# Six-axis robot arm, 125 kg, for rental

**Who and why**
- A rental firm lends heavy robot arms to car-body plants for spot welding and handling.
- Units move between sites, work three shifts and get driven into things by new programmers. A unit that stands still earns nothing.

**Work**
- Carries 125 kg, centred 210 mm ahead of the tool flange and 230 mm off its axis, plus 120 kg of welding gear on the forearm.
- Reaches 2,410 mm from the main upright axis to the wrist centre.
- Works all round, with no blind sector. The wrist and the tool each turn ±300°; the wrist bends ±100°.
- At least 90°/s on the three main axes and 130°/s on the three wrist axes.
- Repeats within ±0.3 mm.
- Holds its full load when power fails.

**Hard use**
- A full-speed run into the end of a main axis costs cheap spares only. The unit is back at its taught points within one shift.
- IP64, among weld spatter.
- Routine service no more often than every 2,000 hours.

**Size and mass**
- At most 2.5 m high with the forearm level over an upright lower arm.
- At most 1,200 kg.

**Fits to**
- Our floor plates: eight M24 bolts in pairs 220 mm apart, 390 mm from the main axis to the front and both sides and 440 mm to the rear; two Ø20 pins 790 mm apart.
- Tools to ISO 9409-1-A160.
- Fork tines of 70 × 50 mm.
- A separate control cabinet: 400 V, 19.8 kW of motors.

**Volume and cost**
- 1,200 a year.
- Factory cost of €25,000 at most, without the cabinet.

The designer's answer:

## What 125 kg at full stretch asks of each axis

The payload's centre lies 420 mm beyond the wrist centre. Stretched out, it pulls on the shoulder (A2) with 125 × 9.81 × 2.42 m = 2,970 Nm. With the welding gear and the arm's own weight I estimate 7,500 Nm there and 2,460 Nm at the elbow (A3). The wrist's bend (A5) holds 1,226 N × 0.48 m = 590 Nm, or about 610 Nm with its own parts, and so does its roll (A4). The tool axis (A6) holds 1,226 N × 0.23 m = 280 Nm.

## Splitting the reach under a 2.5 m ceiling

The shoulder stands 410 mm ahead of the main axis (A1). The link arm is 1,000 mm long, and the wrist centre lies 1,000 mm ahead of the elbow and 45 mm above it. That gives 410 + 1,000 + 1,001 = 2,411 mm. The top is at 2,216 mm. A 1,300 mm link with a 700 mm forearm reaches as far, but its top would stand at 2,516 mm.

## Holding the shoulder up

A motor alone would need 7,500 / (180 × 0.85) = 49 Nm at standstill, and a far larger reducer. A dead weight on a 0.5 m lever that takes off 4,800 Nm weighs 980 kg, most of the mass allowed.

So a gas-loaded cylinder pulls on the link arm at a 220 mm crank. Its 70 mm bore and 38.1 mm rod leave 2,708 mm² for the oil. Charged to 65 bar for the full welding gear, it reaches about 84 bar with the link level: 2,708 mm² × 8.4 MPa × 0.212 m = 4,820 Nm. The motor keeps about 2,660 Nm. A bought 3.5 l diaphragm accumulator stores the gas. With less gear on the arm the charge drops, to 50 bar at least.

## Two motor sizes for six axes

The cost aim decides this. One 4.5 kW motor serves A1 to A3 and one 2.1 kW motor A4 to A6, together 19.8 kW. Six tailored motors would each be bought in smaller lots and stocked as six spares.

The large motor gives 18 Nm at standstill: 18 × 180 × 0.85 = 2,750 Nm at each main axis, against an estimated 2,660 and 2,460 Nm held. A2's 90 Nm in hand last only while the gas is near its charging temperature. A1 lifts nothing and has 6,000 Nm of peak torque for speeding up. The small motor's 8 Nm give 790 Nm on A4 through 117:1 and 730 Nm on A5 through 108:1. On A6, through 72:1, the reducer's 450 Nm is the limit. At 3,000 rpm the main axes turn at 100°/s.

The reducers are bought cycloidal units, chosen for low backlash. Their own bearings carry the links, which saves a slewing ring at every joint; only A5 has a second bearing, in the fork's far cheek. Under the column the tilting moment is an estimated 9,900 Nm at rest and 14,900 Nm while A2 gives its peak, against a rating of 15,000 Nm.

## A wrist with no wires in it

Motors out at the wrist would move 39 kg from 0.29 m behind the elbow to about 0.9 m ahead of it. That adds 39 × 9.81 × 1.19 = 455 Nm to A3, where 290 Nm is free. It would also put cables where the axes turn most.

The three wrist motors therefore sit on the forearm's rear face, at 160 mm pitch, and drive three concentric tubes. The middle motor turns the inner tube directly; toothed belts drive the other two. The outer tube turns A4's hollow reducer. The inner two end in spiral mitre gears in the wrist fork, and two belts in one cheek carry the drive forward to A5 and A6. The price is a long train of gears, shims and seals, and a controller that must compensate for three coupled axes.

## Light links on a heavy foot

Column, link arm, forearm and wrist housings are cast in A356-T6. The link arm weighs an estimated 56 kg. In iron the same shape adds about 92 kg, or 92 × 9.81 × 0.5 = 450 Nm at A2, where 90 Nm is free.

At 1,200 a year these are cored sand castings: hollow, stiff and with room for cables, without the cost of large steel dies. Walls carry draft, and seats are machined from added stock. The base does not move, so it is ductile iron. Its two fork slots are 75 mm wide and 63 mm high.

Drive shafts and A1's stop parts are machined from 42CrMo4, and the covers of base drum and link arm are cut from sheet. Screws into aluminium are drawn less tight than into steel; those that pass through the link arm and the fork's cheek into a reducer bear on hardened washers. At 90 kN each, the link arm's would press with 193 MPa through washers 30 mm across, on metal that yields at 172. Theirs are therefore 34 mm across: 90 kN / 667 mm² = 135 MPa. The force spreads from the 23 mm face of the screw's head by about 1.6 times the washer's thickness, so 7 mm of it reach the full width: 23 + 1.6 × 7 = 34 mm. Their hold over the years is to be tested.

## Crashes that cost a tube

A rubber buffer throws the energy back, and a rigid stop would pass it into the castings. Steel crush tubes fold at a near-steady force and are then replaced. A1's takes 70 kN × 52 mm = 3.6 kJ, where a runaway brings an estimated 3.45. A2's takes 3.2 kJ against 2.9, and A3's 1.25 against 1.1.

A1 must pass a full turn, which a fixed stop would block. A pin under the column instead pushes a slider along a bar onto one of two tubes, so the axis reaches ±185°.

After a crash or a motor change, a probe in a gauge cartridge finds a 90° notch at each axis and restores zero. Round pilots centre the links; dowels in radial slots only clock them.

## Leads through more than a turn

A1's motor sits on the axis, so the harness cannot rise there. It rolls in a loop round the base's pedestal, in a conduit whose 13 leads fill 46% of its bore. Nine leads go on into the hollow link arm, where the earth wire ends; the other eight run to the forearm. Every motor has a power plug and a resolver plug. A board at the base reads the resolvers, so only one data cable goes to the cabinet.

## Building and servicing

Base and column are joined on a stand that leaves the pedestal open from below. Then come the shoulder drive, the link arm and the forearm with its elbow drive. The wrist is shimmed and belted on a bench, then screwed on. Drive tubes and wrist motors enter from behind; counterbalance, harness and the link arm's covers follow. The large motors plug into keyed input gears, and oil seals run on those gears. The counterbalance eyes are greased every 2,500 hours.

## Check against the brief

**Load.** To be tested. A2's motor holds an estimated 2,660 of its 2,750 Nm while the gas is near its charging temperature. With the full welding gear, gas 10 K off it adds up to 170 Nm, which puts A2's motor 3% over its rating. At rest friction helps, and (2,660 + 170) / 180 = 15.7 Nm of its 18 hold the arm. Long holds in that state are to be tested. The tilting load on the reducers' bearings from A2 outward must be worked out against their makers' ratings, then tested. A1's bearings have under 1% in hand at A2's peak, on an estimate, so that is to be tested too, with the larger reducer named below. The 3% stays open: A2 needs a motor of at least 2,830 / (180 × 0.85) = 18.5 Nm at standstill, or the buyer must agree to adjust the charge as the gas warms or cools. That choice is still to be made.

**Reach:** met, 2,411 mm against 2,410. **Travel:** met; A1 ±185° for the full turn, A4 and A6 ±350° against ±300°, A5 ±120° against ±100°. **Speed:** met; 100°/s on the main axes against 90, at least 154°/s on the wrist against 130. **Repeatability:** to be tested.

**Power failure.** Met: A2's brake holds 48 × 180 = 8,640 Nm, and each brake holds over three times its axis's load. If the counterbalance fails too, the 7,500 Nm exceeds the reducer's rated 4,400 Nm and could drop the arm. That rating is for lasting running; cycloidal reducers commonly bear 2.5 times as much at a start or stop, here 11,000 Nm. Before release the maker must confirm the 7,500 Nm for A2's, and that fault case is to be tested.

**Crash and return within a shift:** not met at A2's ends, else to be tested. The energy margins are 5 to 14%. A2's tube, at 80 kN × 0.21 m, tilts A1's bearings with about 17,000 Nm, which is over their rating. Before release A1 needs a larger reducer, whose maker allows that blow with the tube's first peak, the counterbalance's pull and the arm's weight added. It costs mass, money and new seats, and the harness loop and stop pin round it must move outward. The model doesn't have these changes yet.

**IP64:** not yet met against weld spatter, else to be tested. The base drum's cover leaves gaps of 7 and 10 mm, so the parts inside rely on their own seals. Weld spatter can reach the polyurethane conduits and the counterbalance's rod; they need a spatter-proof sleeve and a gaiter, which aren't in the model yet.

**Service:** greasing meets the 2,000 hours asked, at 2,500; the life of oil, belts and harness, and how long the gas keeps its charge, are to be tested.

**Height:** met, 2,216 of 2,500 mm. **Mass:** to be tested. The specified mass is 975 kg; my estimate with the harness comes nearer 1,065 kg, and A1's larger reducer takes part of the 135 kg left, so the first unit must be weighed.

**Floor plate, tool flange, fork tines, 400 V and 19.8 kW:** met. Eight 26 mm holes take the M24 bolts, in pairs 220 mm apart, 390 mm to the front and sides and 440 mm to the rear; the Ø20 pin holes are 790 mm apart. The flange has six M10 on a 160 mm circle, the slots of 75 × 63 mm pass tines of 70 × 50, and the motors are for 400 V and add up to 19.8 kW.

**Cost:** not costed, so the €25,000 isn't shown; all parts must be priced for 1,200 a year before release. Two motor sizes, sand castings and reducers that serve as the joint bearings work toward it; A1's larger reducer works against it.

design.py (build123d, millimetres) builds the pieces and their assembly, and ends with product, the parts list, where each made piece names the folder of its shop programs. Its other words: bodies: what moves as one, the first standing still; joins: how the copies of a body hold; joints: a tree, each at 0 in the pose drawn; stops: copies that meet at the end of a range; loops: pins that close a linkage; couples: gears, screws, belts and cables; followers: pushed along until they touch; cables: drawn only; order: each copy with the way it comes from, and how far; show: about six seconds of the product at work; stands: false if it is held, hung or bolted down; mounted: what a wall, door or bench holds; pushed: stays until it is moved on; carries: the load of its use; yearly: how many are made in a year; spec: the ratings, loads, sizes and flows of such a product; drives: what moves each axis; tools: tool points with their payload; unit: two parts of one bought reducer or screw; tolerances: datums, sizes and fits that matter, by piece. Part 1 of 5:

FILE: design.py
"""Six-axis industrial robot, 125 kg payload, 2410 mm reach. The arm points to -x; the link arm lies at +y."""

from math import acos, asin, atan2, ceil, copysign, cos, degrees, dist, pi, radians, sin, sqrt, tan
from typing import NamedTuple

from build123d import *


X, Y, Z, ORIGIN = Vector(1, 0, 0), Vector(0, 1, 0), Vector(0, 0, 1), Vector(0, 0, 0)

# ---------------------------------------------------------------- sizes
# Axes
SHOULDER_AHEAD, SHOULDER_HIGH, LINK_LENGTH, ELBOW_OFFSET, ARM_LENGTH, FLANGE_AHEAD = 410, 865, 1000, 45, 1000, 210
SHOULDER = Vector(-SHOULDER_AHEAD, 0, SHOULDER_HIGH)
ELBOW = SHOULDER + Z * LINK_LENGTH
WRIST = ELBOW + Vector(-ARM_LENGTH, 0, ELBOW_OFFSET)
RANGE = {"A1": (-185, 185), "A2": (-40, 93), "A3": (-210, 58), "A4": (-350, 350), "A5": (-120, 120), "A6": (-350, 350)}

# Shop standards
DRAFT, POCKET_DRAFT, STOCK = 1.3, 2, 3
K5, PRESS, SHRUNK, SNUG, PLAY, LEAD_IN = 0.01, 0.02, 0.07, 0.03, 0.06, 0.5  # fits are on the diameter and go to the shaft
H5, G6 = -0.004, 0.012  # the inner and the outer race of a needle cage, which runs with 0.016 of play
GASKET_T, GASKET_GAP = 2, 1.7  # free and squeezed
PITCH = {3: 0.5, 4: 0.7, 5: 0.8, 6: 1, 8: 1.25, 10: 1.5, 12: 1.75, 16: 2, 20: 2.5}
CLEAR = {3: 3.4, 4: 4.5, 5: 5.5, 6: 6.6, 8: 9, 10: 11, 12: 13.5, 16: 17.5, 20: 22}
DRILL_POINT = 140
DOWELS, LONG_DOWEL = {8: 20, 12: 28}, 45  # diameter: length
DOWEL_FLOAT = 0.5  # a clocking dowel's room in its slot, toward the pilot and away from it
EDGE_BREAK = 0.4  # on the cut edges that a hand meets
WASHERS = {8: (8.4, 16, 1.6), 16: (17, 34, 7)}  # hardened: bore, outside, thickness
NOTCH = 2.5  # depth of the 90 degree notch that marks each axis's zero
GAUGES = {"Short gauge cartridge": 16, "Gauge cartridge": 28, "Long gauge cartridge": 73}  # from its seat to the notched face

# Base
FOOT_FRONT, FOOT_REAR, FOOT_HALF, FOOT_FLAT = 425, 475, 425, 140
SOLE_Z, FOOT_Z, DECK_Z, DECK_BORE, RECESS_R = 10, 35, 98, 644, 340
ANCHOR_OUT, ANCHOR_REAR, ANCHOR_HALF, ANCHOR_D, FOOT_PIN_Y = 390, 440, 110, 26, 395
FORK_SLOT, SIDE_RECESS = (257, 332), 163
HEEL_HALF, HEEL_Z = (78, 56), 57
ROOF_Z = 122  # over the fork slots, inside the drum
PEDESTAL_FOOT_D, PEDESTAL_TOP_D, PEDESTAL_WALL, PEDESTAL_PLATE = 400, 350, 26, 30
COVER_R, COVER_T, COVER_Z, COVER_TAIL = 365, 1.52, (105, 487), 130
COVER_INNER = COVER_R - COVER_T
COVER_PAD_ANGLES, COVER_PAD_HALF, COVER_PAD_DEEP, COVER_PAD_SCREW_Z = (150, 210), 9, 14, 113  # two pads on the front roof lead the cover in and hold its front
PANEL_X, PANEL_T, PANEL_BEND_R, PANEL_Z, PANEL_WING, PANEL_LIP_HALF = 396, 6.35, 8, (102, 120, COVER_Z[1]), 112, 80
PANEL_FOOT_X, PANEL_HOLE_X = 328, 350
BOX_W, BOX_H, BOX_DEEP, BOX_LID, BOX_WALL, BOX_Z = 380, 160, 71, 20, 7, 350
BOARD_W, BOARD_H, BOARD_T, BOARD_LIFT, BOARD_OFF = 160, 124, 1.6, 28, -70

# Column
DISC_D, DISC_Z, PLINTH_D, PLINTH_Z, COLUMN_HUB_D = 910, (497, 523), 470, 533, 425
HUB_CONE_R = 231  # at its foot on the plinth; it rises at 45 degrees into the side wall
DRUM_R, DRUM_WALL, DRUM_Y, DRUM_BACK = 274, 24, (-140, 150), -140
WEB_Y, DRUM_SEAT_WALL, RIB_T = (-30, -10), 40, 14
RIB_ANGLES, LUG_ANGLES = (0, 45, 90, 135, 180, 225, 270, 295, 317, 337), (40, 126, 213)
WEB_RIDGES = ((256, 246, 337), (308, 274, 317))  # radius, from and to what angle
BODY_TOP, BODY_FAR, BODY_CORNER_X, BODY_WALL = 745, 170, 212, 20
PIVOT, PIVOT_R, PIVOT_Y = Vector(400, 0, 790), 62, (-48, 212)
A1_CASE_Z, A2_CASE_Y, MOTOR_REACH = 482, 115, 190  # reducer seats, and from there to the motor's flange
A1_MOTOR_Z, A2_MOTOR_Y = A1_CASE_Z + MOTOR_REACH, A2_CASE_Y - MOTOR_REACH
WELL_HALF, WELL_FAR, RISER_AT = 114, 144, Vector(50, 258, 536)  # the harness rises through the disc here

# Link arm, about A2
LINK_Y, LINK_PARTING, LINK_WALL, LINK_BEVEL = (210, 366), 262, 17, (40, 28)  # the bevel round the hatch side: its width and angle
LINK_HUB_R, LINK_NECK_HALF, LINK_HEAD_R, LINK_DISC_R = 182, 104, 146, 172
LINK_SEAT_Y, LINK_LEDGE_Y, PILOT_DEEP, LINK_FLOOR = 205, 218, 8, 25
LINK_PAD_Y, LINK_COVER_Y = LINK_SEAT_Y - PILOT_DEEP, 372
HATCH_D, HATCH_COVER_D, HATCH_PCD, HATCH_T = 230, 264, 244, 3.04
HUB_FLAT = (170, -34)  # its distance and angle; the counterbalance's rod comes so near when A2's buffer is crushed
CRANK_R, CRANK_Y, PIN_D = 220, (260, 340), 40
BALANCER_TILT = degrees(atan2(SHOULDER.Z - PIVOT.Z, PIVOT.X - SHOULDER.X))

# Arm, about A3
ARM_NOSE_X, ARM_NOSE_D, ARM_NOSE_LONG, ARM_REAR_X, ARM_FLANGE_T, ARM_FLANGE_HALF = -487, 230, 35, 195, 40, (84, 240)
ARM_ROWS = [(-460, 77, 103, 28), (-177, 77, 160, 30), (-104, 81, 175, 28), (160, 81, 229, 28)]  # x, half width, half height, chamfer
ARM_WALL, ARM_REAR_WALL, BULKHEAD_X = 14, 20, (90, 110)
ARM_LUGS, ARM_LUG_HALF = [(-328, -287, 212), (145, 190, 306), (145, 190, -302)], 62  # x from, x to, height over A4
ARM_CAP_X, ARM_CAP_D = -375, 95
A3_CASE_Y, A3_MOTOR_Y, ELBOW_DRUM_R, ELBOW_FLOOR_Y = 125, -88, 166, 86
MOTOR_PITCH, TAKE_UP = 160, 2  # the upper and lower motor slide so far each way, to tension their belts

# Wrist, about its centre; +x runs back to the elbow
ROOT_X, FORK_X, CROSS_X, CROTCH_X = (408, ARM_LENGTH + ARM_NOSE_X), 333, 263.5, 170
NECK_D, FORK_HALF, CHEEK_NEAR, CHEEK_FAR, BELT_CHEEK_HALF, BELT_CHEEK_END = 182, 92, (-146, -110), (75, 122), 82, 320
BELT_FLOOR_Y, BELT_ROOM_HALF, BELT_COVER_T, BELT_COVER_WALL, BELT_COVER_HIGH = 86, 62, 8, 7, 20
SWIVEL_D, SWIVEL_Y, SWIVEL_HUB_D, SWIVEL_HUB_Y, SWIVEL_NOSE_X = 222, (-80, -30), 150, 73, (113, 160)
SLEEVE_D, SLEEVE_Z, GEAR_SEAT_D, A4_PILOT_D, A5_PILOT_D = 60, (38, 86, 88), 88, 80, 100  # z counts from the mitre gears' apex
SHIM_T, SLEEVE_LOCK_Z, SLEEVE_NOSE_D, SLEEVE_STEP_Z = 3, 60, 57, 52
CHEEK_LANE, TENSIONER_X, TENSIONER_Z, TENSIONER_THROW = {"A6": 91, "A5": 114}, {"A6": 150, "A5": 197}, 13.5, 6
FLANGE_D, FLANGE_T, FLANGE_PCD, FLANGE_RECESS = 200, 13, 160, (100, 8)  # ISO 9409-1-A160


class Buffer(NamedTuple):
    """A steel crush tube, pre-folded between two end plates. It folds at a steady force in kN over its stroke, with peaks a quarter higher, and is changed after a crash."""
    d: float
    wall: float
    long: float
    force: float
    stroke: float


# The stops lie just past the controller's limits. A runaway at full speed, load and reach, with its rotor and with gravity,
# brings 3.45 kJ on A1, 2.9 on A2 and 1.1 on A3
# At the peak, with the slider's friction, A1's pin bears 450 MPa, its bar 470 and its slider 490, where all yield at 750; the iron ears bear 220.
# The pin's socket bears 102 MPa, and the lugs of A2 and A3 115 at most at their roots, where A356 yields at 172.
RING_BUFFER, BUFFERS = Buffer(56, 2, 75, 70, 52), {"A2": Buffer(46, 2.3, 60, 80, 40), "A3": Buffer(40, 1.75, 40, 48, 26)}
BUFFER_PLATE, BUFFER_GAP, BUFFER_Y, BUMPER, OVERRUN = 2, 3, 168, (30, 20), 1
A1_STOP_R, STOP_R, STOP_LUG_SWEEPS = 290, {"A2": 211, "A3": 208}, (0, 7, 28)  # a lug on the column: its face, its plate's back, its rib's end
LINK_LUG_LONG, LINK_LUG_Y, LUG_PAD_Y, STOP_LEAN, LUG_GAUGE_Y = 116, 141, 199, 15, {"A2": 171, "A3": 151}  # the gauges lie over the A2 reducer's barrel and the A3 reducer's flange
STOP_PIN_D, STOP_PIN_END_D, STOP_PIN_SUNK, STOP_PIN_OUT = 60, 50, (85, 140), (65, 93)  # to the step, and to the end
BAR_D, BAR_X, BAR_Z, SLIDER_LONG, SLIDER_WIDE, SLIDER_Z = 41, -275, 373, 40, 64, (-35, 47)
SLIDER_TRAVEL = ceil(A1_STOP_R * sin(radians(RANGE["A1"][1] - 180)) + (STOP_PIN_END_D + SLIDER_LONG) / 2) + BUFFER_GAP
NOTCH_HALF = SLIDER_TRAVEL + SLIDER_LONG / 2 + RING_BUFFER.long
TOWER_X, EAR_X, TOWER_HALF, TOWER_Z, NOTCH_Z = (-315, -260), (-286, -232), NOTCH_HALF + 28, BAR_Z + 27, BAR_Z + SLIDER_Z[0] - 2

# The harness runs in supple corrugated polyurethane conduit. A1's loop is of size 48, good down to a radius of 110: its 13 leads fill 46% of its bore.
# The run through A2 and A3 is of size 36: its 9 leads fill 47% of its bore of 36.5. In the fittings the thickest lead keeps a radius of 39 or more
LOOP_D, LOOP_BORE, CONDUIT_D, CONDUIT_BEND = 54.5, 47.5, 42.5, 132
# The loop's clamps under the column and on the base, and the tray that bears its upper run
LOOP_R, LOOP_CLAMP_ANGLES, LOOP_CLAMP_HIGH, LOOP_FOOT_AT = 231, (30, -15, -60), 36, Vector(262, -180, ROOF_Z)
TRAY_R, TRAY_ANGLES, TRAY_Z, TRAY_T, TRAY_POSTS, POST_D = (202, 256), (-40, 65), 419, 6.35, [(215, 85), (215, -85)], 25.4


class Reducer(NamedTuple):
    """A cycloidal reducer. z = 0 is the case's mounting face, +z the output side. Bolt circles: diameter, count, thread."""
    name: str
    ratio: int
    spigot: tuple
    flange: tuple
    barrel: tuple
    bore: float
    output: tuple
    case_bolts: tuple
    out_bolts: tuple
    input_d: float
    kg: float
    sunk: float = 0


class Motor(NamedTuple):
    """A servomotor with a flange to IEC 60072, FF215 or FF165. z = 0 is its flange face, +z the shaft."""
    name: str
    square: float
    long: float
    flange_t: float
    spigot: float
    bolts: tuple
    shaft: tuple
    key: tuple
    kg: float


# Reducers' sizes and ratios
# Stretched out and loaded, the robot tilts A1's bearings with 9900 Nm, and with 14900 Nm while A2 gives its peak.
BASE_GEAR = Reducer("cycloidal reducer size 700, 180:1, 7000 Nm, tilting moment 15000 Nm", 180, (353, 20), (395, 30), (345, 94), 305, (290, 110), (374, 24, 12), (230, 18, 16), 50, 102)
MAIN_GEAR = Reducer("cycloidal reducer size 450, 180:1, 4400 Nm", 180, (328, 20), (370, 30), (320, 74), 280, (260, 90), (346, 16, 12), (190, 12, 16), 50, 66)
ELBOW_GEAR = Reducer("cycloidal reducer size 320, 180:1, 3100 Nm", 180, (284, 20), (325, 30), (280, 66), 246, (230, 80), (304, 16, 12), (190, 12, 16), 50, 44)
A4_GEAR = Reducer("hollow cycloidal reducer size 45, 117:1, 1000 Nm", 117, (176, 32), (220, 47), (220, 47), 156, (180, 75), (200, 10, 10), (128, 8, 10), 75, 15)
A5_GEAR = Reducer("cycloidal reducer size 35, 108:1, 800 Nm", 108, (170, 36), (222, 22), (222, 22), 150, (160, 30), (198, 12, 8), (136, 12, 8), 40, 9, 9)
A6_GEAR = Reducer("cycloidal reducer size 25, 72:1, 450 Nm", 72, (146, 33), (182, 32), (182, 32), 126, (124, 25), (164, 9, 8), (80, 12, 8), 44, 6, 12)
MAIN_MOTOR = Motor("AC servomotor 4.5 kW 400 V, 18 Nm at standstill, 14.3 Nm at 3000 rpm, with 24 V brake of 48 Nm and resolver", 192, 200, 16, 180, (215, 4, 12), (32, 55), (10, 3), 26)
WRIST_MOTOR = Motor("AC servomotor 2.1 kW 400 V, 8 Nm at standstill, 6.7 Nm at 3000 rpm, long shaft, slotted flange, with 24 V brake of 18 Nm and resolver", 155, 195, 14, 130, (165, 4, 10), (19, 60), (6, 2.5), 13)
PLUG_LONG, PLUG_THREAD, PLUGS = 40, 8, {"Motor plug": 23, "Signal plug": 17}
SEAL, A4_SEAL, SLEEVE_SEAL = (50, 72, 8), (75, 95, 10), (30, 47, 7)  # DIN 3760 lip seals
KEY_W, KEYS = 5, {"Key": (5, 3, 18), "Long key": (5, 3, 28), "Short flat key": (3, 1.9, 16), "Flat key": (3, 1.9, 20), "Long flat key": (3, 1.9, 32)}  # DIN 6885-1 and -3: height, depth of the keyseat, length
KEYSEAT_W, SLIDING_W = KEY_W - PRESS, KEY_W + SNUG  # P9 and D10
CIRCLIPS = {15: (14.3, 1.1, 19), 25: (23.9, 1.3, 30)}  # DIN 471: groove, its width, and the ring's outside
BEARINGS = {"6002": (15, 32, 9), "6005": (25, 47, 12), "6802": (15, 24, 5), "6809": (45, 58, 7), "6810": (50, 65, 7), "6812": (60, 78, 10)}


# ---------------------------------------------------------------- features
class Holes(NamedTuple):
    """Drilled holes: their mouths and direction. kind: drill, tap or ream. sink: a counterbore's diameter and depth."""
    at: list
    into: Vector
    d: float
    depth: float
    kind: str = "drill"
    through: bool = False
    sink: tuple = ()
    fine: float = 0
    point: float = DRILL_POINT

    @property
    def pitch(self):
        return self.fine or PITCH[self.d]

    @property
    def drill(self):
        return round({"drill": self.d, "ream": self.d - (0.2 if self.d <= 13 else 0.5)}.get(self.kind) or self.d - self.pitch + 0.01, 1)

    @property
    def drilled(self):
        return self.depth + (2 * self.pitch if self.kind == "tap" and not self.through else 0)


class Seat(NamedTuple):
    """A bored or circle-milled seat with its lead-in; rough is the diameter that is open before the cut, cone the lead-in's whole angle."""
    at: Vector
    into: Vector
    d: float
    depth: float
    rough: float = 0
    lead: float = 1
    cone: float = 90


def polar(r, angle):
    return r * cos(radians(angle)), r * sin(radians(angle))


def beside(r, angle, y=0.0):
    """A point of the side view, at a radius and angle about the y axis."""
    x, z = polar(r, angle)
    return Vector(x, y, z)


def facing(at, way):
    return Plane(at, x_dir=Y if abs(way.X) > 0.9 else X if abs(way.X) < 1e-9 else Z.cross(way), z_dir=way)


def side(y):
    """The plane of the side view at y; its normal is -y."""
    return Plane.XZ.offset(-y)


def circle_of(at, way, pcd, count, first=None):
    first = 180 / count if first is None else first
    return [facing(at, way).from_local_coords(polar(pcd / 2, first + k * 360 / count)) for k in range(count)]


def tapped_circle(at, into, bolts, depth, first=None, through=False):
    return Holes(circle_of(at, into, *bolts[:2], first), into, bolts[2], depth, "tap", through)


def clear_circle(at, into, bolts, depth, sink=(), first=None):
    return Holes(circle_of(at, into, *bolts[:2], first), into, CLEAR[bolts[2]], depth, through=True, sink=sink)


def oil_hole(at, into, wall):
    """M10 x 1 for a taper plug to DIN 906"""
    return Holes([at], into, 10, wall, "tap", True, fine=1)


def grease_hole(r, lean):
    """For a nipple to DIN 71412, from the rim of an eye to its bush"""
    d, _, pitch = NIPPLE_THREAD
    return Holes([beside(r, -lean)], -beside(1, -lean), d, r - BUSH_D / 2 + 1, "tap", True, fine=pitch)


def dowel_hole(at, into, d=8):
    """Takes half of a dowel"""
    return Holes([at], into, d, DOWELS[d] / 2 + 1.5, "ream")


def case_dowel(gear, seat, into):
    """The dowel that clocks a reducer's case, midway between two screws. seat: the reducer's own plane."""
    pcd, count, _ = gear.case_bolts
    return dowel_hole(seat.from_local_coords(polar(pcd / 2, first_screw(gear) + 540 / count)), seat.z_dir * into)


def carrier_dowel(gear, seat, into):
    r, d = {A4_GEAR: (64, 8), A5_GEAR: (68, 8), A6_GEAR: (54, 8)}.get(gear, (76, 12))
    return dowel_hole(seat.from_local_coords((0, -r, gear.output[1])), seat.z_dir * into, d)


def dowel_slot(hole):
    """Draws a dowel hole out along its radius from the z axis, so that the pilot alone centres and the dowel only clocks"""
    at, r = hole.at[0], hole.d / 2
    prism(oblong(-r - DOWEL_FLOAT, r + DOWEL_FLOAT, -r, r, r), Plane(at, x_dir=(at.X, at.Y, 0), z_dir=hole.into), hole.depth, mode=Mode.SUBTRACT)


def first_screw(gear):
    return 0 if gear in (A4_GEAR, A6_GEAR) else 180 / gear.case_bolts[1]


def gauge_holes(name, at, into, wall, sink=()):
    """A gauge cartridge's thread, and the way for its pin through the wall."""
    return {name: Holes([at], into, 8, 10 + sum(sink[1:]), "tap", sink=sink), f"{name} pin": Holes([at], into, 5, wall, through=True)}


def rounded_path(corners):
    """A closed outline through corners (x, y) or (x, y, radius), as runs (from, to, radius): 0 straight, positive turning left."""
    turns = []
    for before, here, after in zip(corners[-1:] + corners[:-1], corners, corners[1:] + corners[:1]):
        p, r = Vector(*here[:2]), here[2] if len(here) > 2 else 0
        a, b = (Vector(*before[:2]) - p).normalized(), (Vector(*after[:2]) - p).normalized()
        back = r / tan(radians(a.get_angle(b)) / 2)
        turns.append((tuple(p + a * back)[:2], tuple(p + b * back)[:2], r if a.cross(b).Z < 0 else -r))
    runs = [run for turn, then in zip(turns, turns[1:] + turns[:1]) for run in (turn, (turn[1], then[0], 0))]
    return [run for run in runs if dist(run[0], run[1]) > 1e-6]


def outline(corners):
    with BuildSketch() as sketch:
        with BuildLine():
            for a, b, r in rounded_path(corners):
                RadiusArc(a, b, -r) if r else Line(a, b)
        make_face()
    return sketch.sketch


def sharp_corners(sketch, r):
    """The corners of a sketch whose edges have room for a fillet."""
    found = []
    for v in sketch.vertices():
        a, b = [e if (e @ 0 - Vector(v)).length < 1e-4 else e.reversed() for e in sketch.edges() if any(v.is_same(end) for end in e.vertices())]
        angle = (a % 0).get_angle(b % 0)
        found += [v] * (angle < 170 and min(a.length, b.length) > 2.2 * r / tan(radians(angle) / 2))
    return found


def oblong(x0, x1, y0, y1, r=0):
    return [(x0, y0, r), (x1, y0, r), (x1, y1, r), (x0, y1, r)]


def mirrored(half):
    """The corners on one side of the x axis, and their mirror images."""
    return half + [(c[0], -c[1], *c[2:]) for c in reversed(half)]


def chamfered(profile):
    """A lathe profile of (diameter, z) or (diameter, z, chamfer) as plain (radius, z) points."""
    points = [Vector(c[0] / 2, c[1]) for c in profile]
    out = []
    for k, (corner, p) in enumerate(zip(profile, points)):
        out += [p + (q - p).normalized() * corner[2] for q in (points[k - 1], points[(k + 1) % len(points)])] if len(corner) > 2 else [p]
    return [(p.X, p.Y) for p in out]


def turn(profile, plane=Plane.XY, mode=Mode.ADD):
    section = Plane(plane.origin, x_dir=plane.x_dir, z_dir=-plane.y_dir)
    revolve(section * outline(chamfered(profile)), Axis(plane.origin, plane.z_dir), mode=mode)


def tube(bore, d, z0, z1):
    return [(bore, z0), (d, z0), (d, z1), (bore, z1)]


def prism(shape, plane, amount, taper=0.0, mode=Mode.ADD):
    """Extrudes corners or a sketch from a plane, either way, narrowing by the taper."""
    for face in (plane * (outline(shape) if isinstance(shape, list) else shape)).faces():
        way = plane.z_dir * (1 if amount > 0 else -1)
        extrude(face if face.normal_at().dot(way) > 0 else -face, abs(amount), taper=taper, mode=mode)


def boss(at, way, d, long, taper=0.0, mode=Mode.ADD):
    turn([(0, 0), (d, 0), (d - 2 * long * tan(radians(taper)), long), (0, long)], facing(Vector(at), way), mode)


def slab(shape, plane, amount, edge, taper=DRAFT):
    """A drafted extrusion whose far edges are rounded."""
    with BuildPart() as part:
        prism(shape, plane, amount, taper)
        fillet(part.faces().sort_by(Axis(ORIGIN, plane.z_dir * amount))[-1].edges(), edge)
    return part.part


def blend(part, axis, level, r):
    """Fillets the roots of all that stands on the largest face at a level."""
    floor = part.faces().filter_by(axis).filter_by_position(axis, level - 0.1, level + 0.1).sort_by(SortBy.AREA)[-1]
    fillet([edge for wire in floor.inner_wires() for edge in wire.edges()], r)


def notch(at, out, along, long):
    """Cuts a zero notch in the face that looks out, for a gauge cartridge's pin to find."""
    prism([(-NOTCH, 0), (1, -NOTCH - 1), (1, NOTCH + 1)], Plane(at - along * long / 2, x_dir=out, z_dir=along), long, mode=Mode.SUBTRACT)


def cutter(cut):
    """What one hole or seat takes away, along +z from its mouth."""
    if isinstance(cut, Seat):
        steps = [(cut.d + 2 * cut.lead, 0)] * bool(cut.lead) + [(cut.d, cut.lead / tan(radians(cut.cone / 2))), (cut.d, cut.depth), (0, cut.depth)]
    else:
        steps = [(cut.sink[0], 0), cut.sink, (cut.d, cut.sink[1])] if cut.sink else [(cut.d, 0)]
        steps += [(cut.d, cut.depth)] + [(cut.drill, z) for z in sorted({cut.depth, cut.drilled})] * (cut.kind != "drill" and not cut.through)
        steps += [(0, cut.drilled + (not cut.through) * cut.drill / 2 * tan(radians(90 - cut.point / 2)))]
    with BuildPart() as part:
        turn([(0, 0), *steps])
    return part.part


def machine(cuts):
    for cut in cuts.values():
        shape = cutter(cut)
        with Locations(*(facing(at, cut.into) for at in ([cut.at] if isinstance(cut, Seat) else cut.at))):
            add(shape, mode=Mode.SUBTRACT)


def threads(cuts):
    return [{"male": False, "d": c.d, "pitch": c.pitch, "from": tuple(at + c.into * (c.sink[1] if c.sink else 0)), "to": tuple(at + c.into * c.depth)}
            for c in cuts.values() if isinstance(c, Holes) and c.kind == "tap" for at in c.at]


def clip_groove(d, z, way):
    """A shaft's circlip groove: its loaded flank lies at z, and it widens that way."""
    floor, wide, _ = CIRCLIPS[d]
    return floor, d + 1, *sorted((z, z + way * wide))


def keyway_for(name, count=1, wide=KEY_W):
    """A hub's keyways: their width, how far the key stands proud, and their number."""
    high, sunk, _ = KEYS[name]
    return wide, high - sunk, count


def stop_face(axis, centre, angle, way, root_y):
    """The outer and inner corner of the lug that one of the link arm's buffers meets, when it has turned so far from under the axis. The lug is drafted from root_y."""
    buffer = BUFFERS[axis]
    face = buffer.long - (BUFFER_Y - buffer.d / 2 - root_y) * tan(radians(DRAFT))
    corners = [Vector(LINK_LUG_LONG / 2, -STOP_R[axis]) + Vector(face, s * (buffer.d / 2 + 8)).rotate(Axis.Z, STOP_LEAN) for s in (-1, 1)]
    return [(*tuple(Vector(centre.X, centre.Z) + Vector(way * p.X, p.Y).rotate(Axis.Z, angle + way * OVERRUN))[:2], 6) for p in corners]


def stop_lug(axis, corners, root_y):
    return slab(corners, side(root_y), root_y - BUFFER_Y - BUFFERS[axis].d / 2 - 2, 2)


def motor_pad(centre):
    """The star of two squares that takes a large motor upright or on edge."""
    with BuildSketch() as sketch:
        with Locations((centre.X, centre.Z)):
            RectangleRounded(MAIN_MOTOR.square + 12, MAIN_MOTOR.square + 12, 40)
            RectangleRounded(MAIN_MOTOR.square + 12, MAIN_MOTOR.square + 12, 40, rotation=45)
    return sketch.sketch


# ---------------------------------------------------------------- base frame
A1_SEAT, A1_OUT_Z = facing(Z * A1_CASE_Z, -Z), A1_CASE_Z - BASE_GEAR.output[1]
PEDESTAL_Z, PEDESTAL_UNDER = A1_OUT_Z + PILOT_DEEP, A1_OUT_Z - PEDESTAL_PLATE
FOOT = mirrored([(FOOT_REAR, FOOT_FLAT, 30), (308, 308, 400), (FOOT_FLAT, FOOT_HALF, 30), (-FOOT_FLAT, FOOT_HALF, 30), (-308, 308, 400), (-FOOT_FRONT, FOOT_FLAT, 30)])
ANCHORS = [(x, s * y) for s in (1, -1) for x, y in ((-ANCHOR_OUT, ANCHOR_HALF), (-ANCHOR_HALF, ANCHOR_OUT), (ANCHOR_HALF, ANCHOR_OUT), (ANCHOR_REAR, ANCHOR_HALF))]
SOLES = [(5 - FOOT_FRONT, -332, -138, 138), (382, FOOT_REAR - 5, -138, 138), (-138, 138, 332, FOOT_HALF - 5), (-138, 138, 5 - FOOT_HALF, -332)]
PANEL_PAD = (336, PANEL_X - 2, -PANEL_LIP_HALF, PANEL_LIP_HALF)
BAR_AT = Vector(BAR_X, 0, BAR_Z)
COVER_PAD = mirrored([(COVER_INNER, COVER_PAD_HALF, 4), (COVER_INNER - COVER_PAD_DEEP, COVER_PAD_HALF + COVER_PAD_DEEP)])
COVER_PAD_CUTS = {f"{name} cover pad": Holes([Vector(*polar(COVER_INNER, angle), COVER_PAD_SCREW_Z)], Vector(polar(-1, angle)), 6, 13, "tap") for name, angle in zip(("far", "near"), COVER_PAD_ANGLES)}
BASE_CUTS = {
    "carrier pilot": Seat(Z * PEDESTAL_Z, -Z, BASE_GEAR.output[0], PILOT_DEEP, 120),
    "carrier screws": clear_circle(Z * PEDESTAL_UNDER, Z, BASE_GEAR.out_bolts, PEDESTAL_PLATE, (28, 5)),
    "carrier dowel": carrier_dowel(BASE_GEAR, A1_SEAT, 1),
    "anchor holes": Holes([Vector(x, y, FOOT_Z) for x, y in ANCHORS], -Z, ANCHOR_D, FOOT_Z, through=True, sink=(48, 2)),  # for M24
    "pin holes": Holes([Vector(0, s * FOOT_PIN_Y, 0) for s in (1, -1)], Z, 20, FOOT_Z, "ream", True),  # 20 H7
    "panel screws": Holes([Vector(PANEL_HOLE_X, y, PANEL_Z[0]) for y in (-55, 0, 55)], -Z, 12, 24, "tap"),
    "panel dowels": dowel_hole(ORIGIN, -Z)._replace(at=[Vector(PANEL_HOLE_X, y, PANEL_Z[0]) for y in (-28, 28)]),
    "earth": Holes([Vector(280, 120, ROOF_Z)], -Z, 6, 13, "tap"),
    "loop clamp": Holes([LOOP_FOOT_AT], -Z, 8, 13, "tap"),
    "tray posts": Holes([Vector(x, y, ROOF_Z) for x, y in TRAY_POSTS], -Z, 10, 18, "tap"),
    **{f"{name} ear": Holes([BAR_AT + Y * way * TOWER_HALF], -Y * way, CLEAR[16], TOWER_HALF - NOTCH_HALF, through=True) for name, way in (("far", 1), ("near", -1))},
    **COVER_PAD_CUTS,
}


def base_deck():
    """The raised ring of the foot, notched for the anchors and for the two fork slots."""
    with BuildSketch() as notches:
        Rectangle(2 * SIDE_RECESS, 1000)
        Circle(RECESS_R, mode=Mode.SUBTRACT)
        with Locations((-ANCHOR_OUT, 190), (-ANCHOR_OUT, -190)):
            Rectangle(200, 236)
    with BuildSketch() as deck:
        add(outline(FOOT))
        offset(amount=-6)
        Circle(DECK_BORE / 2, mode=Mode.SUBTRACT)
        add(notches.sketch, mode=Mode.SUBTRACT)
        for x0, x1 in (FORK_SLOT, (-FORK_SLOT[1], -FORK_SLOT[0]), (PANEL_X + 4, 600)):
            add(outline(oblong(x0, x1, -500, 500)), mode=Mode.SUBTRACT)
        fillet(sharp_corners(deck, 6), 6)
    return deck.sketch


def base_soles(stock=0):
    with BuildPart() as part:
        for sole in SOLES:
            prism(oblong(*sole, 20), Plane.XY.offset(SOLE_Z), -SOLE_Z - stock, POCKET_DRAFT)
    return part.part


def fork_roof():
    """The shelf over the rear fork slot, under which a tine of 70 x 50 lifts the robot"""
    with BuildPart() as part:
        prism(mirrored([(326, 150, 10), (292, 212, 10), (220, 212, 10), (178, 50)]), Plane.XY.offset(FOOT_Z), ROOF_Z - FOOT_Z, DRAFT)
        prism(oblong(FORK_SLOT[0], 400, 0, DECK_Z, 4), side(250), 500, mode=Mode.SUBTRACT)
    return part.part


def stop_tower(stock=0):
    """The wall on the front fork slot's roof, whose two ears carry A1's trailing stop"""
    half = TOWER_HALF + STOCK
    plan = mirrored([(TOWER_X[1], 100, 20), (EAR_X[1], NOTCH_HALF - 14, 6), (EAR_X[1], half, 6), (EAR_X[0], half, 6), (TOWER_X[0], 146, 6)])
    with BuildPart() as part:
        prism(plan, Plane.XY.offset(TOWER_Z), ROOF_Z - TOWER_Z, -DRAFT)
        prism(oblong(-400, -200, STOCK + 1 - NOTCH_HALF, NOTCH_HALF - STOCK - 1), Plane.XY.offset(NOTCH_Z), 70, -DRAFT, Mode.SUBTRACT)
        for y0, y1 in [(-250, -TOWER_HALF), (-NOTCH_HALF, NOTCH_HALF), (TOWER_HALF, 250)] * (not stock):
            prism(oblong(-400, -200, y0, y1), Plane.XY.offset(NOTCH_Z + 2), 70, mode=Mode.SUBTRACT)
    return part.part


def base_casting(stock=0):
    """Foot, deck, pedestal, roofs and stop tower, as the pattern draws upward."""
    with BuildPart() as part:
        prism(FOOT, Plane.XY.offset(SOLE_Z), FOOT_Z - SOLE_Z, POCKET_DRAFT)
        prism(base_deck(), Plane.XY.offset(FOOT_Z), DECK_Z - FOOT_Z, POCKET_DRAFT)
        blend(part, Axis.Z, FOOT_Z, 4)
        add(slab(mirrored([(FOOT_REAR - 7, HEEL_HALF[1], 12), (PANEL_X - 14, HEEL_HALF[0], 12)]), Plane.XY.offset(FOOT_Z), HEEL_Z - FOOT_Z, 8, POCKET_DRAFT))
        prism(oblong(*PANEL_PAD, 8), Plane.XY.offset(DECK_Z), PANEL_Z[0] - DECK_Z + stock, POCKET_DRAFT)
        pedestal = [(0, FOOT_Z - 5), (PEDESTAL_FOOT_D / 2 + 30, FOOT_Z - 5), (PEDESTAL_FOOT_D / 2 + 30, FOOT_Z), (PEDESTAL_FOOT_D / 2, FOOT_Z, 16), (PEDESTAL_TOP_D / 2, PEDESTAL_Z - 20),
                    (PEDESTAL_TOP_D / 2 - 1 - stock / 20, PEDESTAL_Z + stock), (0, PEDESTAL_Z + stock)]
        revolve(Plane.XZ * outline(pedestal), Axis.Z)
        with PolarLocations(0, 2):
            add(fork_roof())
        for angle in COVER_PAD_ANGLES:
            add(slab(COVER_PAD, Plane.XY.offset(DECK_Z).rotated((0, 0, angle)), ROOF_Z - DECK_Z, 3))
        add(stop_tower(stock))
    return part.part


def base_rooms(stock=0):
    """The pedestal's hollow, and the pockets under the deck"""
    inner = PEDESTAL_FOOT_D / 2 - PEDESTAL_WALL + 6
    pockets = [(-394, -356, -44, 44), (346, 372, -130, 130)]
    pockets += [(*sorted((sx * 188, sx * 233)), *sorted((sy * 282, sy * 340))) for sx in (1, -1) for sy in (1, -1)] + [(354, 378, *sorted((sy * 150, sy * 205))) for sy in (1, -1)]
    with BuildPart() as part:
        hollow = [(0, SOLE_Z), (inner, SOLE_Z), (PEDESTAL_TOP_D / 2 - PEDESTAL_WALL + 4, PEDESTAL_UNDER, 16), (60, PEDESTAL_UNDER), (60, PEDESTAL_Z + stock), (0, PEDESTAL_Z + stock)]
        revolve(Plane.XZ * outline(hollow), Axis.Z)
        for pocket in pockets:
            add(slab(oblong(*pocket, 11), Plane.XY.offset(-STOCK), 68, 6, POCKET_DRAFT))
    return part.part


def make_base_frame():
    with BuildPart() as part:
        add(base_casting())
        add(base_soles())
        add(base_rooms(), mode=Mode.SUBTRACT)
        machine(BASE_CUTS)
    return part.part


# ---------------------------------------------------------------- rotating column
RISER_BOX, SPLITTER, SPLITTER_WALL, SPLITTER_SCREWS = (104, 110, 84), (104, 84, 51), 3, 122
ELBOW_CLOCK, ELBOW_SCREW_R, ELBOW_SCREW_ANGLE = -38, 52, 60  # the conduit's elbow under the disc
STOP_PIN_AT = Vector(A1_STOP_R, 0, DISC_Z[0])
OIL_PLUG_R, OIL_PLUG_ANGLE = 190, 72
OIL_PLUGS = [SHOULDER + beside(way * OIL_PLUG_R, OIL_PLUG_ANGLE, WEB_Y[0] - 10) for way in (1, -1)]
# A2's oil chamber is no wider than its reducer, and takes 4.5 l up to the axis. A gutter runs to each plug, so the lower one is its lowest point.
# The drum round it is dry, and open toward the link arm
OIL_ROOM_R, OIL_GUTTER_W, OIL_ROOM_WALL = 166, 30, 16
DRUM_WINDOWS = [oblong(-396, -190, 537, 600, 24), *(oblong(p.X - 20, p.X + 20, p.Z - 20, p.Z + 20, 20) for p in (SHOULDER + beside(216, angle) for angle in (45, 150)))]
DRIP_RIB = [(-40, 48), (-40, -41, 39), (22, -41, 30), (38, -24, 10), (58, -24), (58, -10), (33, -10, 10), (16, -28, 20), (-28, -28, 27), (-28, 42)]  # it hooks round the lower plug
FAR_GUSSET = [(-162, 735), (60, 735), (60, 770, 8), (-94, 907, 8), (-94, 955, 6), (-162, 955)]
LIFTING_R = 405
COLUMN_WINDOW, A1_TUNNEL_D = oblong(-100, 290, 556, 626, 30), 100
A2_LEAD_WAY, A1_LEAD_WAY = Vector(DRUM_BACK, -72, 588), Vector(160, 112, BODY_TOP)
DRAIN_X, DRAIN_D, DRAIN_Z = -100, 10, (A1_MOTOR_Z, PLINTH_Z + 6)  # they let water out of the motor's well and the hollow under it
A1_GAUGE_AT, A2_SEAT = Vector(PANEL_X - PANEL_T / 2, -90, 521.5), facing(SHOULDER + Y * A2_CASE_Y, Y)
COLUMN_CUTS = {
    "A1 reducer seat": Seat(Z * A1_CASE_Z, Z, BASE_GEAR.spigot[0], BASE_GEAR.spigot[1] + 1, BASE_GEAR.spigot[0] - 8),
    "A1 case screws": tapped_circle(Z * A1_CASE_Z, Z, BASE_GEAR.case_bolts, 28),
    "A1 case dowel": case_dowel(BASE_GEAR, A1_SEAT, -1),
    "loop clamps": Holes([Vector(*polar(LOOP_R, angle), DISC_Z[0]) for angle in LOOP_CLAMP_ANGLES], Z, 8, 13, "tap"),
    "stop pin seat": Seat(STOP_PIN_AT, Z, STOP_PIN_D, STOP_PIN_SUNK[0], STOP_PIN_END_D - 8),
    "stop pin tail": Seat(STOP_PIN_AT + Z * STOP_PIN_SUNK[0], Z, STOP_PIN_END_D, STOP_PIN_SUNK[1] - STOP_PIN_SUNK[0] + 1, STOP_PIN_END_D - 8, 0),
    "A1 motor seat": Seat(Z * A1_MOTOR_Z, -Z, MAIN_MOTOR.spigot, 5, 60),
    "A1 seal seat": Seat(Z * (A1_MOTOR_Z - 5), -Z, SEAL[1], SEAL[2] + 4, 60),
    "A1 motor screws": tapped_circle(Z * A1_MOTOR_Z, -Z, MAIN_MOTOR.bolts, 22),
    "lifting eyes": Holes([Vector(*polar(LIFTING_R, angle), DISC_Z[0]) for angle in (40, 130, -75)], Z, 20, DISC_Z[1] - DISC_Z[0], "tap", True),
    "A1 oil": oil_hole(Vector(0, A1_TUNNEL_D / 2, 608), -Y, 22),  # reached through the window
    "drains": Holes([Vector(DRAIN_X, BODY_FAR, z) for z in DRAIN_Z], -Y, DRAIN_D, BODY_FAR - WELL_FAR + 5, through=True),
    "harness way": Holes([RISER_AT], -Z, 84, RISER_AT.Z - DISC_Z[0], through=True),
    "elbow screws": Holes([Vector(RISER_AT.X, RISER_AT.Y, DISC_Z[0]) + polar(s * ELBOW_SCREW_R, ELBOW_CLOCK + ELBOW_SCREW_ANGLE) for s in (1, -1)], Z, 5, 15, "tap"),
    "splitter screws": Holes([RISER_AT + X * s * SPLITTER_SCREWS / 2 for s in (1, -1)], -Z, 6, 16, "tap"),
    "A2 reducer seat": Seat(SHOULDER + Y * A2_CASE_Y, -Y, MAIN_GEAR.spigot[0], MAIN_GEAR.spigot[1] + 1, MAIN_GEAR.spigot[0] - 8),
    "A2 case screws": tapped_circle(SHOULDER + Y * A2_CASE_Y, -Y, MAIN_GEAR.case_bolts, 28),
    "A2 case dowel": case_dowel(MAIN_GEAR, A2_SEAT, -1),
    "gauge": Holes([A1_GAUGE_AT], -Z, 8, A1_GAUGE_AT.Z - DISC_Z[0], "tap", True),
    "pivot bore": Seat(PIVOT + Y * PIVOT_Y[1], -Y, PIN_D, 120, 32),
    "A2 motor seat": Seat(SHOULDER + Y * A2_MOTOR_Y, Y, MAIN_MOTOR.spigot, 5, 60),
    "A2 seal seat": Seat(SHOULDER + Y * (A2_MOTOR_Y + 5), Y, SEAL[1], SEAL[2] + 4, 60),
    "A2 motor screws": tapped_circle(SHOULDER + Y * A2_MOTOR_Y, Y, MAIN_MOTOR.bolts, 22),
    "oil plugs": Holes(OIL_PLUGS, Y, 20, WEB_Y[1] - WEB_Y[0] + 10, "tap", True, (32, 2), 1.5),
    "pivot screw": Holes([PIVOT + Y * PIVOT_Y[0]], Y, CLEAR[20], BODY_WALL + 2, through=True),
}


def drum_outline(inset=0):
    """The shoulder drum from the side: round, with a slope down to the disc and an upright back."""
    r, floor = DRUM_R - inset, DISC_Z[0] + (inset + 8 if inset else 0)
    touch = SHOULDER + beside(r, 230)
    toe = touch.X + (touch.Z - floor) / tan(radians(40))
    with BuildSketch() as sketch:
        with BuildLine():
            ThreePointArc((SHOULDER.X + r, SHOULDER.Z), (SHOULDER.X, SHOULDER.Z + r), (touch.X, touch.Z))
            FilletPolyline((touch.X, touch.Z), (toe, floor), (SHOULDER.X + r, floor), (SHOULDER.X + r, SHOULDER.Z), radius=16)
        make_face()
    return sketch.sketch


def drum_pockets():
    """The fields between the radial ribs round the A2 motor."""
    with BuildSketch() as sketch:
        add(drum_outline(DRUM_WALL + 6))
        with Locations((SHOULDER.X, SHOULDER.Z)):
            Circle(132, mode=Mode.SUBTRACT)
            for angle in RIB_ANGLES:
                Rectangle(500, RIB_T, rotation=angle, align=(Align.MIN, Align.CENTER), mode=Mode.SUBTRACT)
        fillet(sharp_corners(sketch, 7), 7)
    return sketch.sketch


def oil_room_outline(out=0):
    with BuildSketch() as sketch:
        with Locations((SHOULDER.X, SHOULDER.Z)):
            Circle(OIL_ROOM_R + out)
            SlotCenterToCenter(2 * OIL_PLUG_R, OIL_GUTTER_W + 2 * out, rotation=OIL_PLUG_ANGLE)
        fillet(sharp_corners(sketch, 8), 8)
    return sketch.sketch


def bracket_outline(inset=0):
    """The counterbalance's bracket from the side: upright in front, leaning out behind."""
    r, floor, lean = PIVOT_R - inset, PLINTH_Z if inset else DISC_Z[0] + 2, 11
    back = PIVOT + beside(r, -lean)
    with BuildSketch() as sketch:
        with BuildLine():
            ThreePointArc((back.X, back.Z), (PIVOT.X, PIVOT.Z + r), (PIVOT.X - r, PIVOT.Z))
            Polyline((PIVOT.X - r, PIVOT.Z), (PIVOT.X - r, floor), (back.X - (back.Z - floor) * tan(radians(lean)), floor), (back.X, back.Z))
        make_face()
    return sketch.sketch


def roofed_disc(d, z0, z1):
    """A disc whose top falls away from the parting at y = 0."""
    fall = d * tan(radians(DRAFT))
    with BuildPart() as part:
        boss(Z * z0, Z, d, z1 - z0)
        prism([(-d, z0 - 9), (d, z0 - 9), (d, z1 - fall), (0, z1), (-d, z1 - fall)], Plane.YZ.offset(-d), 2 * d, mode=Mode.INTERSECT)
    return part.part


def hub_cone(inset=0):
    """The cone that blends the plinth into the side wall on the motor's side."""
    r, x = HUB_CONE_R - inset, DRUM_BACK - 12 + inset
    with BuildPart() as part:
        turn([(0, PLINTH_Z - 10 * (not inset)), *[(2 * r, PLINTH_Z - 10)] * (not inset), (2 * r, PLINTH_Z), (0, PLINTH_Z + r)], Plane.XY.rotated((0, 0, 90)))
        prism([(x, inset - 124), (x + 6, -r - 5), (r, -r - 5), (r, inset - 124)], Plane.XY, BODY_TOP, mode=Mode.INTERSECT)
    return part.part


def column_casting(stock=0):
    """The column as its pattern draws along y."""
    body = [(-200, DISC_Z[0]), (345, DISC_Z[0]), (345, BODY_TOP), (20, BODY_TOP, 40), (-200, 930)]
    with BuildPart() as part:
        add(slab(body, side(0), -DRUM_Y[0] - 2, 6))
        add(slab(body, side(0), -BODY_FAR, 6))
        prism([(BODY_CORNER_X, DRUM_Y[0]), (360, DRUM_Y[0]), (360, PIVOT_Y[0] + 20)], Plane.XY.offset(DISC_Z[0] - 5), 300, mode=Mode.SUBTRACT)
        add(slab(FAR_GUSSET, side(WELL_FAR), WELL_FAR - BODY_FAR + 8, 3))
        add(slab(drum_outline(), side(0), -DRUM_Y[0], 6))
        add(slab(drum_outline(), side(0), -DRUM_Y[1], 6))
        add(slab(bracket_outline(), side(0), -PIVOT_Y[0] - 3, 6))
        add(slab(bracket_outline(), side(0), -BODY_FAR - 8, 6))
        for way, y in zip((-1, 1), PIVOT_Y):
            boss(PIVOT, Y * way, 94, abs(y) + stock, DRAFT)
        for angle in LUG_ANGLES:
            lug = [(SHOULDER + beside(r, angle) + beside(w, angle + 90), edge) for r, w, edge in ((262, -22, 0), (310, -13, 8), (310, 13, 8), (262, 22, 0))]
            for amount in (95, -125):
                prism([(p.X, p.Z, edge) for p, edge in lug], side(0), amount, DRAFT)
        add(roofed_disc(DISC_D, *DISC_Z))
        add(roofed_disc(PLINTH_D, DISC_Z[0] + 5, PLINTH_Z))
        prism(oblong(RISER_AT.X - 74, RISER_AT.X + 74, BODY_FAR - 10, RISER_AT.Y + RISER_BOX[1] / 2 + 3, 10), Plane.XY.offset(DISC_Z[0] + 5), RISER_AT.Z - DISC_Z[0] - 5)
        # open side of the drum: recess, ribs, motor pad and oil plug bosses
        add(slab(drum_outline(DRUM_WALL), side(DRUM_Y[0]), DRUM_Y[0] - A2_MOTOR_Y - 8, 3, POCKET_DRAFT), mode=Mode.SUBTRACT)
        for field in drum_pockets().faces():
            add(slab(field, side(A2_MOTOR_Y + 8), A2_MOTOR_Y + 8 - WEB_Y[0], 4, POCKET_DRAFT), mode=Mode.SUBTRACT)
        prism(motor_pad(SHOULDER), side(A2_MOTOR_Y + 8), 8 + stock, POCKET_DRAFT)
        for plug in OIL_PLUGS:
            boss(plug + Y * 10, -Y, 52, 10, 5)
        prism(DRIP_RIB, Plane(OIL_PLUGS[1] + Y * 11, x_dir=X, z_dir=-Y), 19, POCKET_DRAFT)
        for r, first, last in WEB_RIDGES:
            across = Plane(SHOULDER + Y * WEB_Y[0], x_dir=beside(1, first), z_dir=beside(1, first + 90))
            revolve(across * outline([(r - 10, 2), (r - 5, -9, 3), (r + 5, -9, 3), (r + 10, 2)]), Axis(SHOULDER, -Y), last - first)
        # pockets of the side wall
        for pocket in ([(-132, 565, 10), (0, 705, 14), (0, 735, 14), (-132, 845, 10)], [(-122, 548, 10), (40, 548, 10), (40, 720, 10)], oblong(58, 145, 548, 718, 12)):
            add(slab(pocket, side(DRUM_Y[0]), -14, 4, 4), mode=Mode.SUBTRACT)
        add(hub_cone())
        # link arm side of the drum: the reducer's seat stands on a raised ring
        add(slab(drum_outline(DRUM_WALL), side(BODY_FAR + 1), BODY_FAR + 5 - A2_CASE_Y, 5, POCKET_DRAFT), mode=Mode.SUBTRACT)
        boss(SHOULDER + Y * (A2_CASE_Y - 4), Y, MAIN_GEAR.flange[0] + 6, 4 + stock, 5)
        for end, way in zip(RANGE["A2"], (-1, 1)):
            face, plate, rib = (stop_face("A2", SHOULDER, 180 + end + way * sweep, way, A2_CASE_Y - 6) for sweep in STOP_LUG_SWEEPS)
            rib_side = [tuple((a + b) / 2 for a, b in zip(*corners)) for corners in (rib, plate)]
            add(stop_lug("A2", [*face, rib[1], *rib_side, plate[0]], A2_CASE_Y - 6))
    return part.part

def column_rooms(stock=0):
    """What the cores leave open: the A2 oil chamber, the dry drum round it, the hollow body, the A1 motor's well and the underside"""
    rough, under = COLUMN_CUTS["A2 reducer seat"].rough, COLUMN_CUTS["A1 reducer seat"].rough
    with BuildPart() as drum:
        prism(drum_outline(DRUM_WALL) - oil_room_outline(OIL_ROOM_WALL), side(WEB_Y[1]), WEB_Y[1] - A2_CASE_Y + DRUM_SEAT_WALL)
        fillet(drum.faces().filter_by(Axis.Y).edges(), 10)
        for window in DRUM_WINDOWS:
            prism(window, side(A2_CASE_Y), DRUM_SEAT_WALL + 12)
    with BuildPart() as chamber:
        prism(oil_room_outline(), side(WEB_Y[1]), WEB_Y[1] - A2_CASE_Y + DRUM_SEAT_WALL)
        fillet(chamber.faces().filter_by(Axis.Y).edges(), 4)
        turn([(0, A2_MOTOR_Y - stock), (60, A2_MOTOR_Y - stock), (60, A2_MOTOR_Y + 28), (170, A2_MOTOR_Y + 28, 10), (170, 0), (rough, 0), (rough, A2_CASE_Y + stock), (0, A2_CASE_Y + stock)], facing(SHOULDER, Y))
    with BuildPart() as hollow:
        prism([(DRUM_BACK + 2, -106), (BODY_CORNER_X + 8, -106), (325, -28), (325, BODY_FAR - BODY_WALL), (DRUM_BACK + 2, BODY_FAR - BODY_WALL)], Plane.XY.offset(PLINTH_Z), BODY_TOP - BODY_WALL - PLINTH_Z)
        fillet(hollow.edges(), 10)
        prism(oblong(-200, WELL_HALF + 18, -200, WELL_HALF + 60, 10), Plane.XY.offset(A1_MOTOR_Z - 32), 100, mode=Mode.SUBTRACT)
        boss(Z * DISC_Z[0], Z, A1_TUNNEL_D, 200, mode=Mode.SUBTRACT)
        prism(bracket_outline(BODY_WALL), side(74), 74 - PIVOT_Y[0] - BODY_WALL - 2)
        prism([(300, PLINTH_Z), (388, PLINTH_Z, 10), (430, 755, 10), (358, 755, 10), (358, BODY_TOP - BODY_WALL), (300, BODY_TOP - BODY_WALL)], side(-10), -10 - BODY_FAR + BODY_WALL)
        boss(PIVOT, Y, COLUMN_CUTS["pivot bore"].rough, PIVOT_Y[1] + stock)
        prism(COLUMN_WINDOW, side(BODY_FAR), BODY_WALL + 5)
        add(hub_cone(1.5 * BODY_WALL))
        boss(A2_LEAD_WAY + X * 12, -X, 44, 44)
        boss(A1_LEAD_WAY, -Z, 44, 40)
        boss(STOP_PIN_AT, Z, STOP_PIN_D + 46, STOP_PIN_SUNK[1] + 6, mode=Mode.SUBTRACT)
    with BuildPart() as well:
        add(slab(oblong(-WELL_HALF - 14, WELL_HALF, -WELL_HALF, WELL_FAR, 20), Plane.XY.offset(900), A1_MOTOR_Z - 906, 5, 0))
        prism(oblong(-96, 96, -96, 96, 24), Plane.XY.offset(A1_MOTOR_Z - 6), 6 + stock, mode=Mode.SUBTRACT)
    with BuildPart() as underside:
        turn([(0, A1_CASE_Z - stock), (under, A1_CASE_Z - stock), (under, A1_CASE_Z + 26, 4), (60, A1_CASE_Z + 26), (60, A1_MOTOR_Z + stock), (0, A1_MOTOR_Z + stock)])
        boss(STOP_PIN_AT, Z, COLUMN_CUTS["stop pin seat"].rough, STOP_PIN_SUNK[1] + 6)
    return chamber.part, drum.part, hollow.part, well.part, underside.part


def make_column():
    with BuildPart() as part:
        add(column_casting())
        boss(Z * DISC_Z[0], -Z, COLUMN_HUB_D, DISC_Z[0] - A1_CASE_Z, 30)
        for room in column_rooms():
            add(room, mode=Mode.SUBTRACT)
        machine(COLUMN_CUTS)
    return part.part


# ---------------------------------------------------------------- link arm
CRANK = beside(CRANK_R, -BALANCER_TILT)
LINK_ENDS = (ORIGIN, Z * LINK_LENGTH)
# The stop lugs are cast on, so that no blow moves the gauges in them. In a lug's plane y looks to its axis, and z out of the link arm.
LINK_LUGS = {"A2": Plane((0, LUG_PAD_Y, STOP_R["A2"]), x_dir=-X, z_dir=-Y), "A3": Plane((0, LUG_PAD_Y, LINK_LENGTH - STOP_R["A3"]), x_dir=X, z_dir=-Y)}
LUG_BACK = {axis: STOP_R[axis] - d / 2 - GAUGES["Long gauge cartridge"] for axis, d in (("A2", MAIN_GEAR.barrel[0]), ("A3", ELBOW_GEAR.flange[0]))}
LUG_PADS = {"A2": (-124, 124, -31, 160, 20), "A3": (-72, 72, -34, 29, 6)}  # they spread the blow into the side walls
LUG_RECESS, LUG_RECESS_DEEP = [(-26, -12, 8), (26, -12, 8), (60, 40, 8), (-60, 40, 8)], 2  # in the face of A3's lug
CRANK_BOLTS = (58, 3, 8)


def lug_outline(axis, out=0):
    half, back, front = LINK_LUG_LONG / 2 + out / cos(radians(STOP_LEAN)), LUG_BACK[axis] - out, BUFFERS[axis].d / 2 + out
    return [(s * (half - y * tan(radians(STOP_LEAN))), y, out) for s, y in ((-1, back), (1, back), (1, front), (-1, front))]


def lug_holes(axis):
    lug = LINK_LUGS[axis]
    buffers = {f"{axis} {name} buffer": Holes([lug.from_local_coords((s * LINK_LUG_LONG / 2, 0, LUG_PAD_Y - BUFFER_Y))], lug.x_dir.rotate(Axis.Y, -s * STOP_LEAN) * -s, 8, 14, "tap")
               for name, s in (("left", -1), ("right", 1))}
    return buffers | gauge_holes(f"{axis} gauge", lug.from_local_coords((0, LUG_BACK[axis], LUG_PAD_Y - LUG_GAUGE_Y[axis])), lug.y_dir, BUFFERS[axis].d / 2 - LUG_BACK[axis])


LINK_CUTS = {
    "A2 pilot": Seat(Y * LINK_PAD_Y, Y, MAIN_GEAR.output[0], PILOT_DEEP, 120),
    "A3 pilot": Seat(LINK_ENDS[1] + Y * LINK_PAD_Y, Y, ELBOW_GEAR.output[0], PILOT_DEEP, 120),
    "A2 dowel": carrier_dowel(MAIN_GEAR, facing(Y * A2_CASE_Y, Y), 1),
    "A3 dowel": carrier_dowel(ELBOW_GEAR, facing(LINK_ENDS[1] + Y * A3_CASE_Y, Y), 1),
    **lug_holes("A2"),
    **lug_holes("A3"),
    "A2 screws": clear_circle(Y * (LINK_SEAT_Y + LINK_FLOOR + 2), -Y, MAIN_GEAR.out_bolts, LINK_FLOOR + 2, (WASHERS[16][1] + 1, WASHERS[16][2] - 2)),  # the washers stand only 2 proud, for the conduit passes over the heads
    "A3 screws": clear_circle(LINK_ENDS[1] + Y * (LINK_SEAT_Y + LINK_FLOOR + 2), -Y, ELBOW_GEAR.out_bolts, LINK_FLOOR + 2, (WASHERS[16][1] + 1, WASHERS[16][2] - 2)),
    "clamping holes": Holes([p for end in LINK_ENDS for p in circle_of(end + Y * LINK_LEDGE_Y, Y, 88, 4)], Y, CLEAR[6], LINK_SEAT_Y + LINK_FLOOR + 2 - LINK_LEDGE_Y, through=True),
    "cover screws": Holes([p for end in LINK_ENDS for p in circle_of(end + Y * LINK_COVER_Y, Y, HATCH_PCD, 6)], -Y, 6, 14, "tap"),
    "earth": Holes([LINK_ENDS[1] + Vector(70, LINK_SEAT_Y + LINK_FLOOR + 2, 0)], -Y, 6, 13, "tap"),
    "crank bore": Seat(CRANK + Y * CRANK_Y[1], -Y, PIN_D, CRANK_Y[1] - CRANK_Y[0], 33),
    "crank screws": tapped_circle(CRANK + Y * CRANK_Y[1], -Y, CRANK_BOLTS, 18, 0),
}
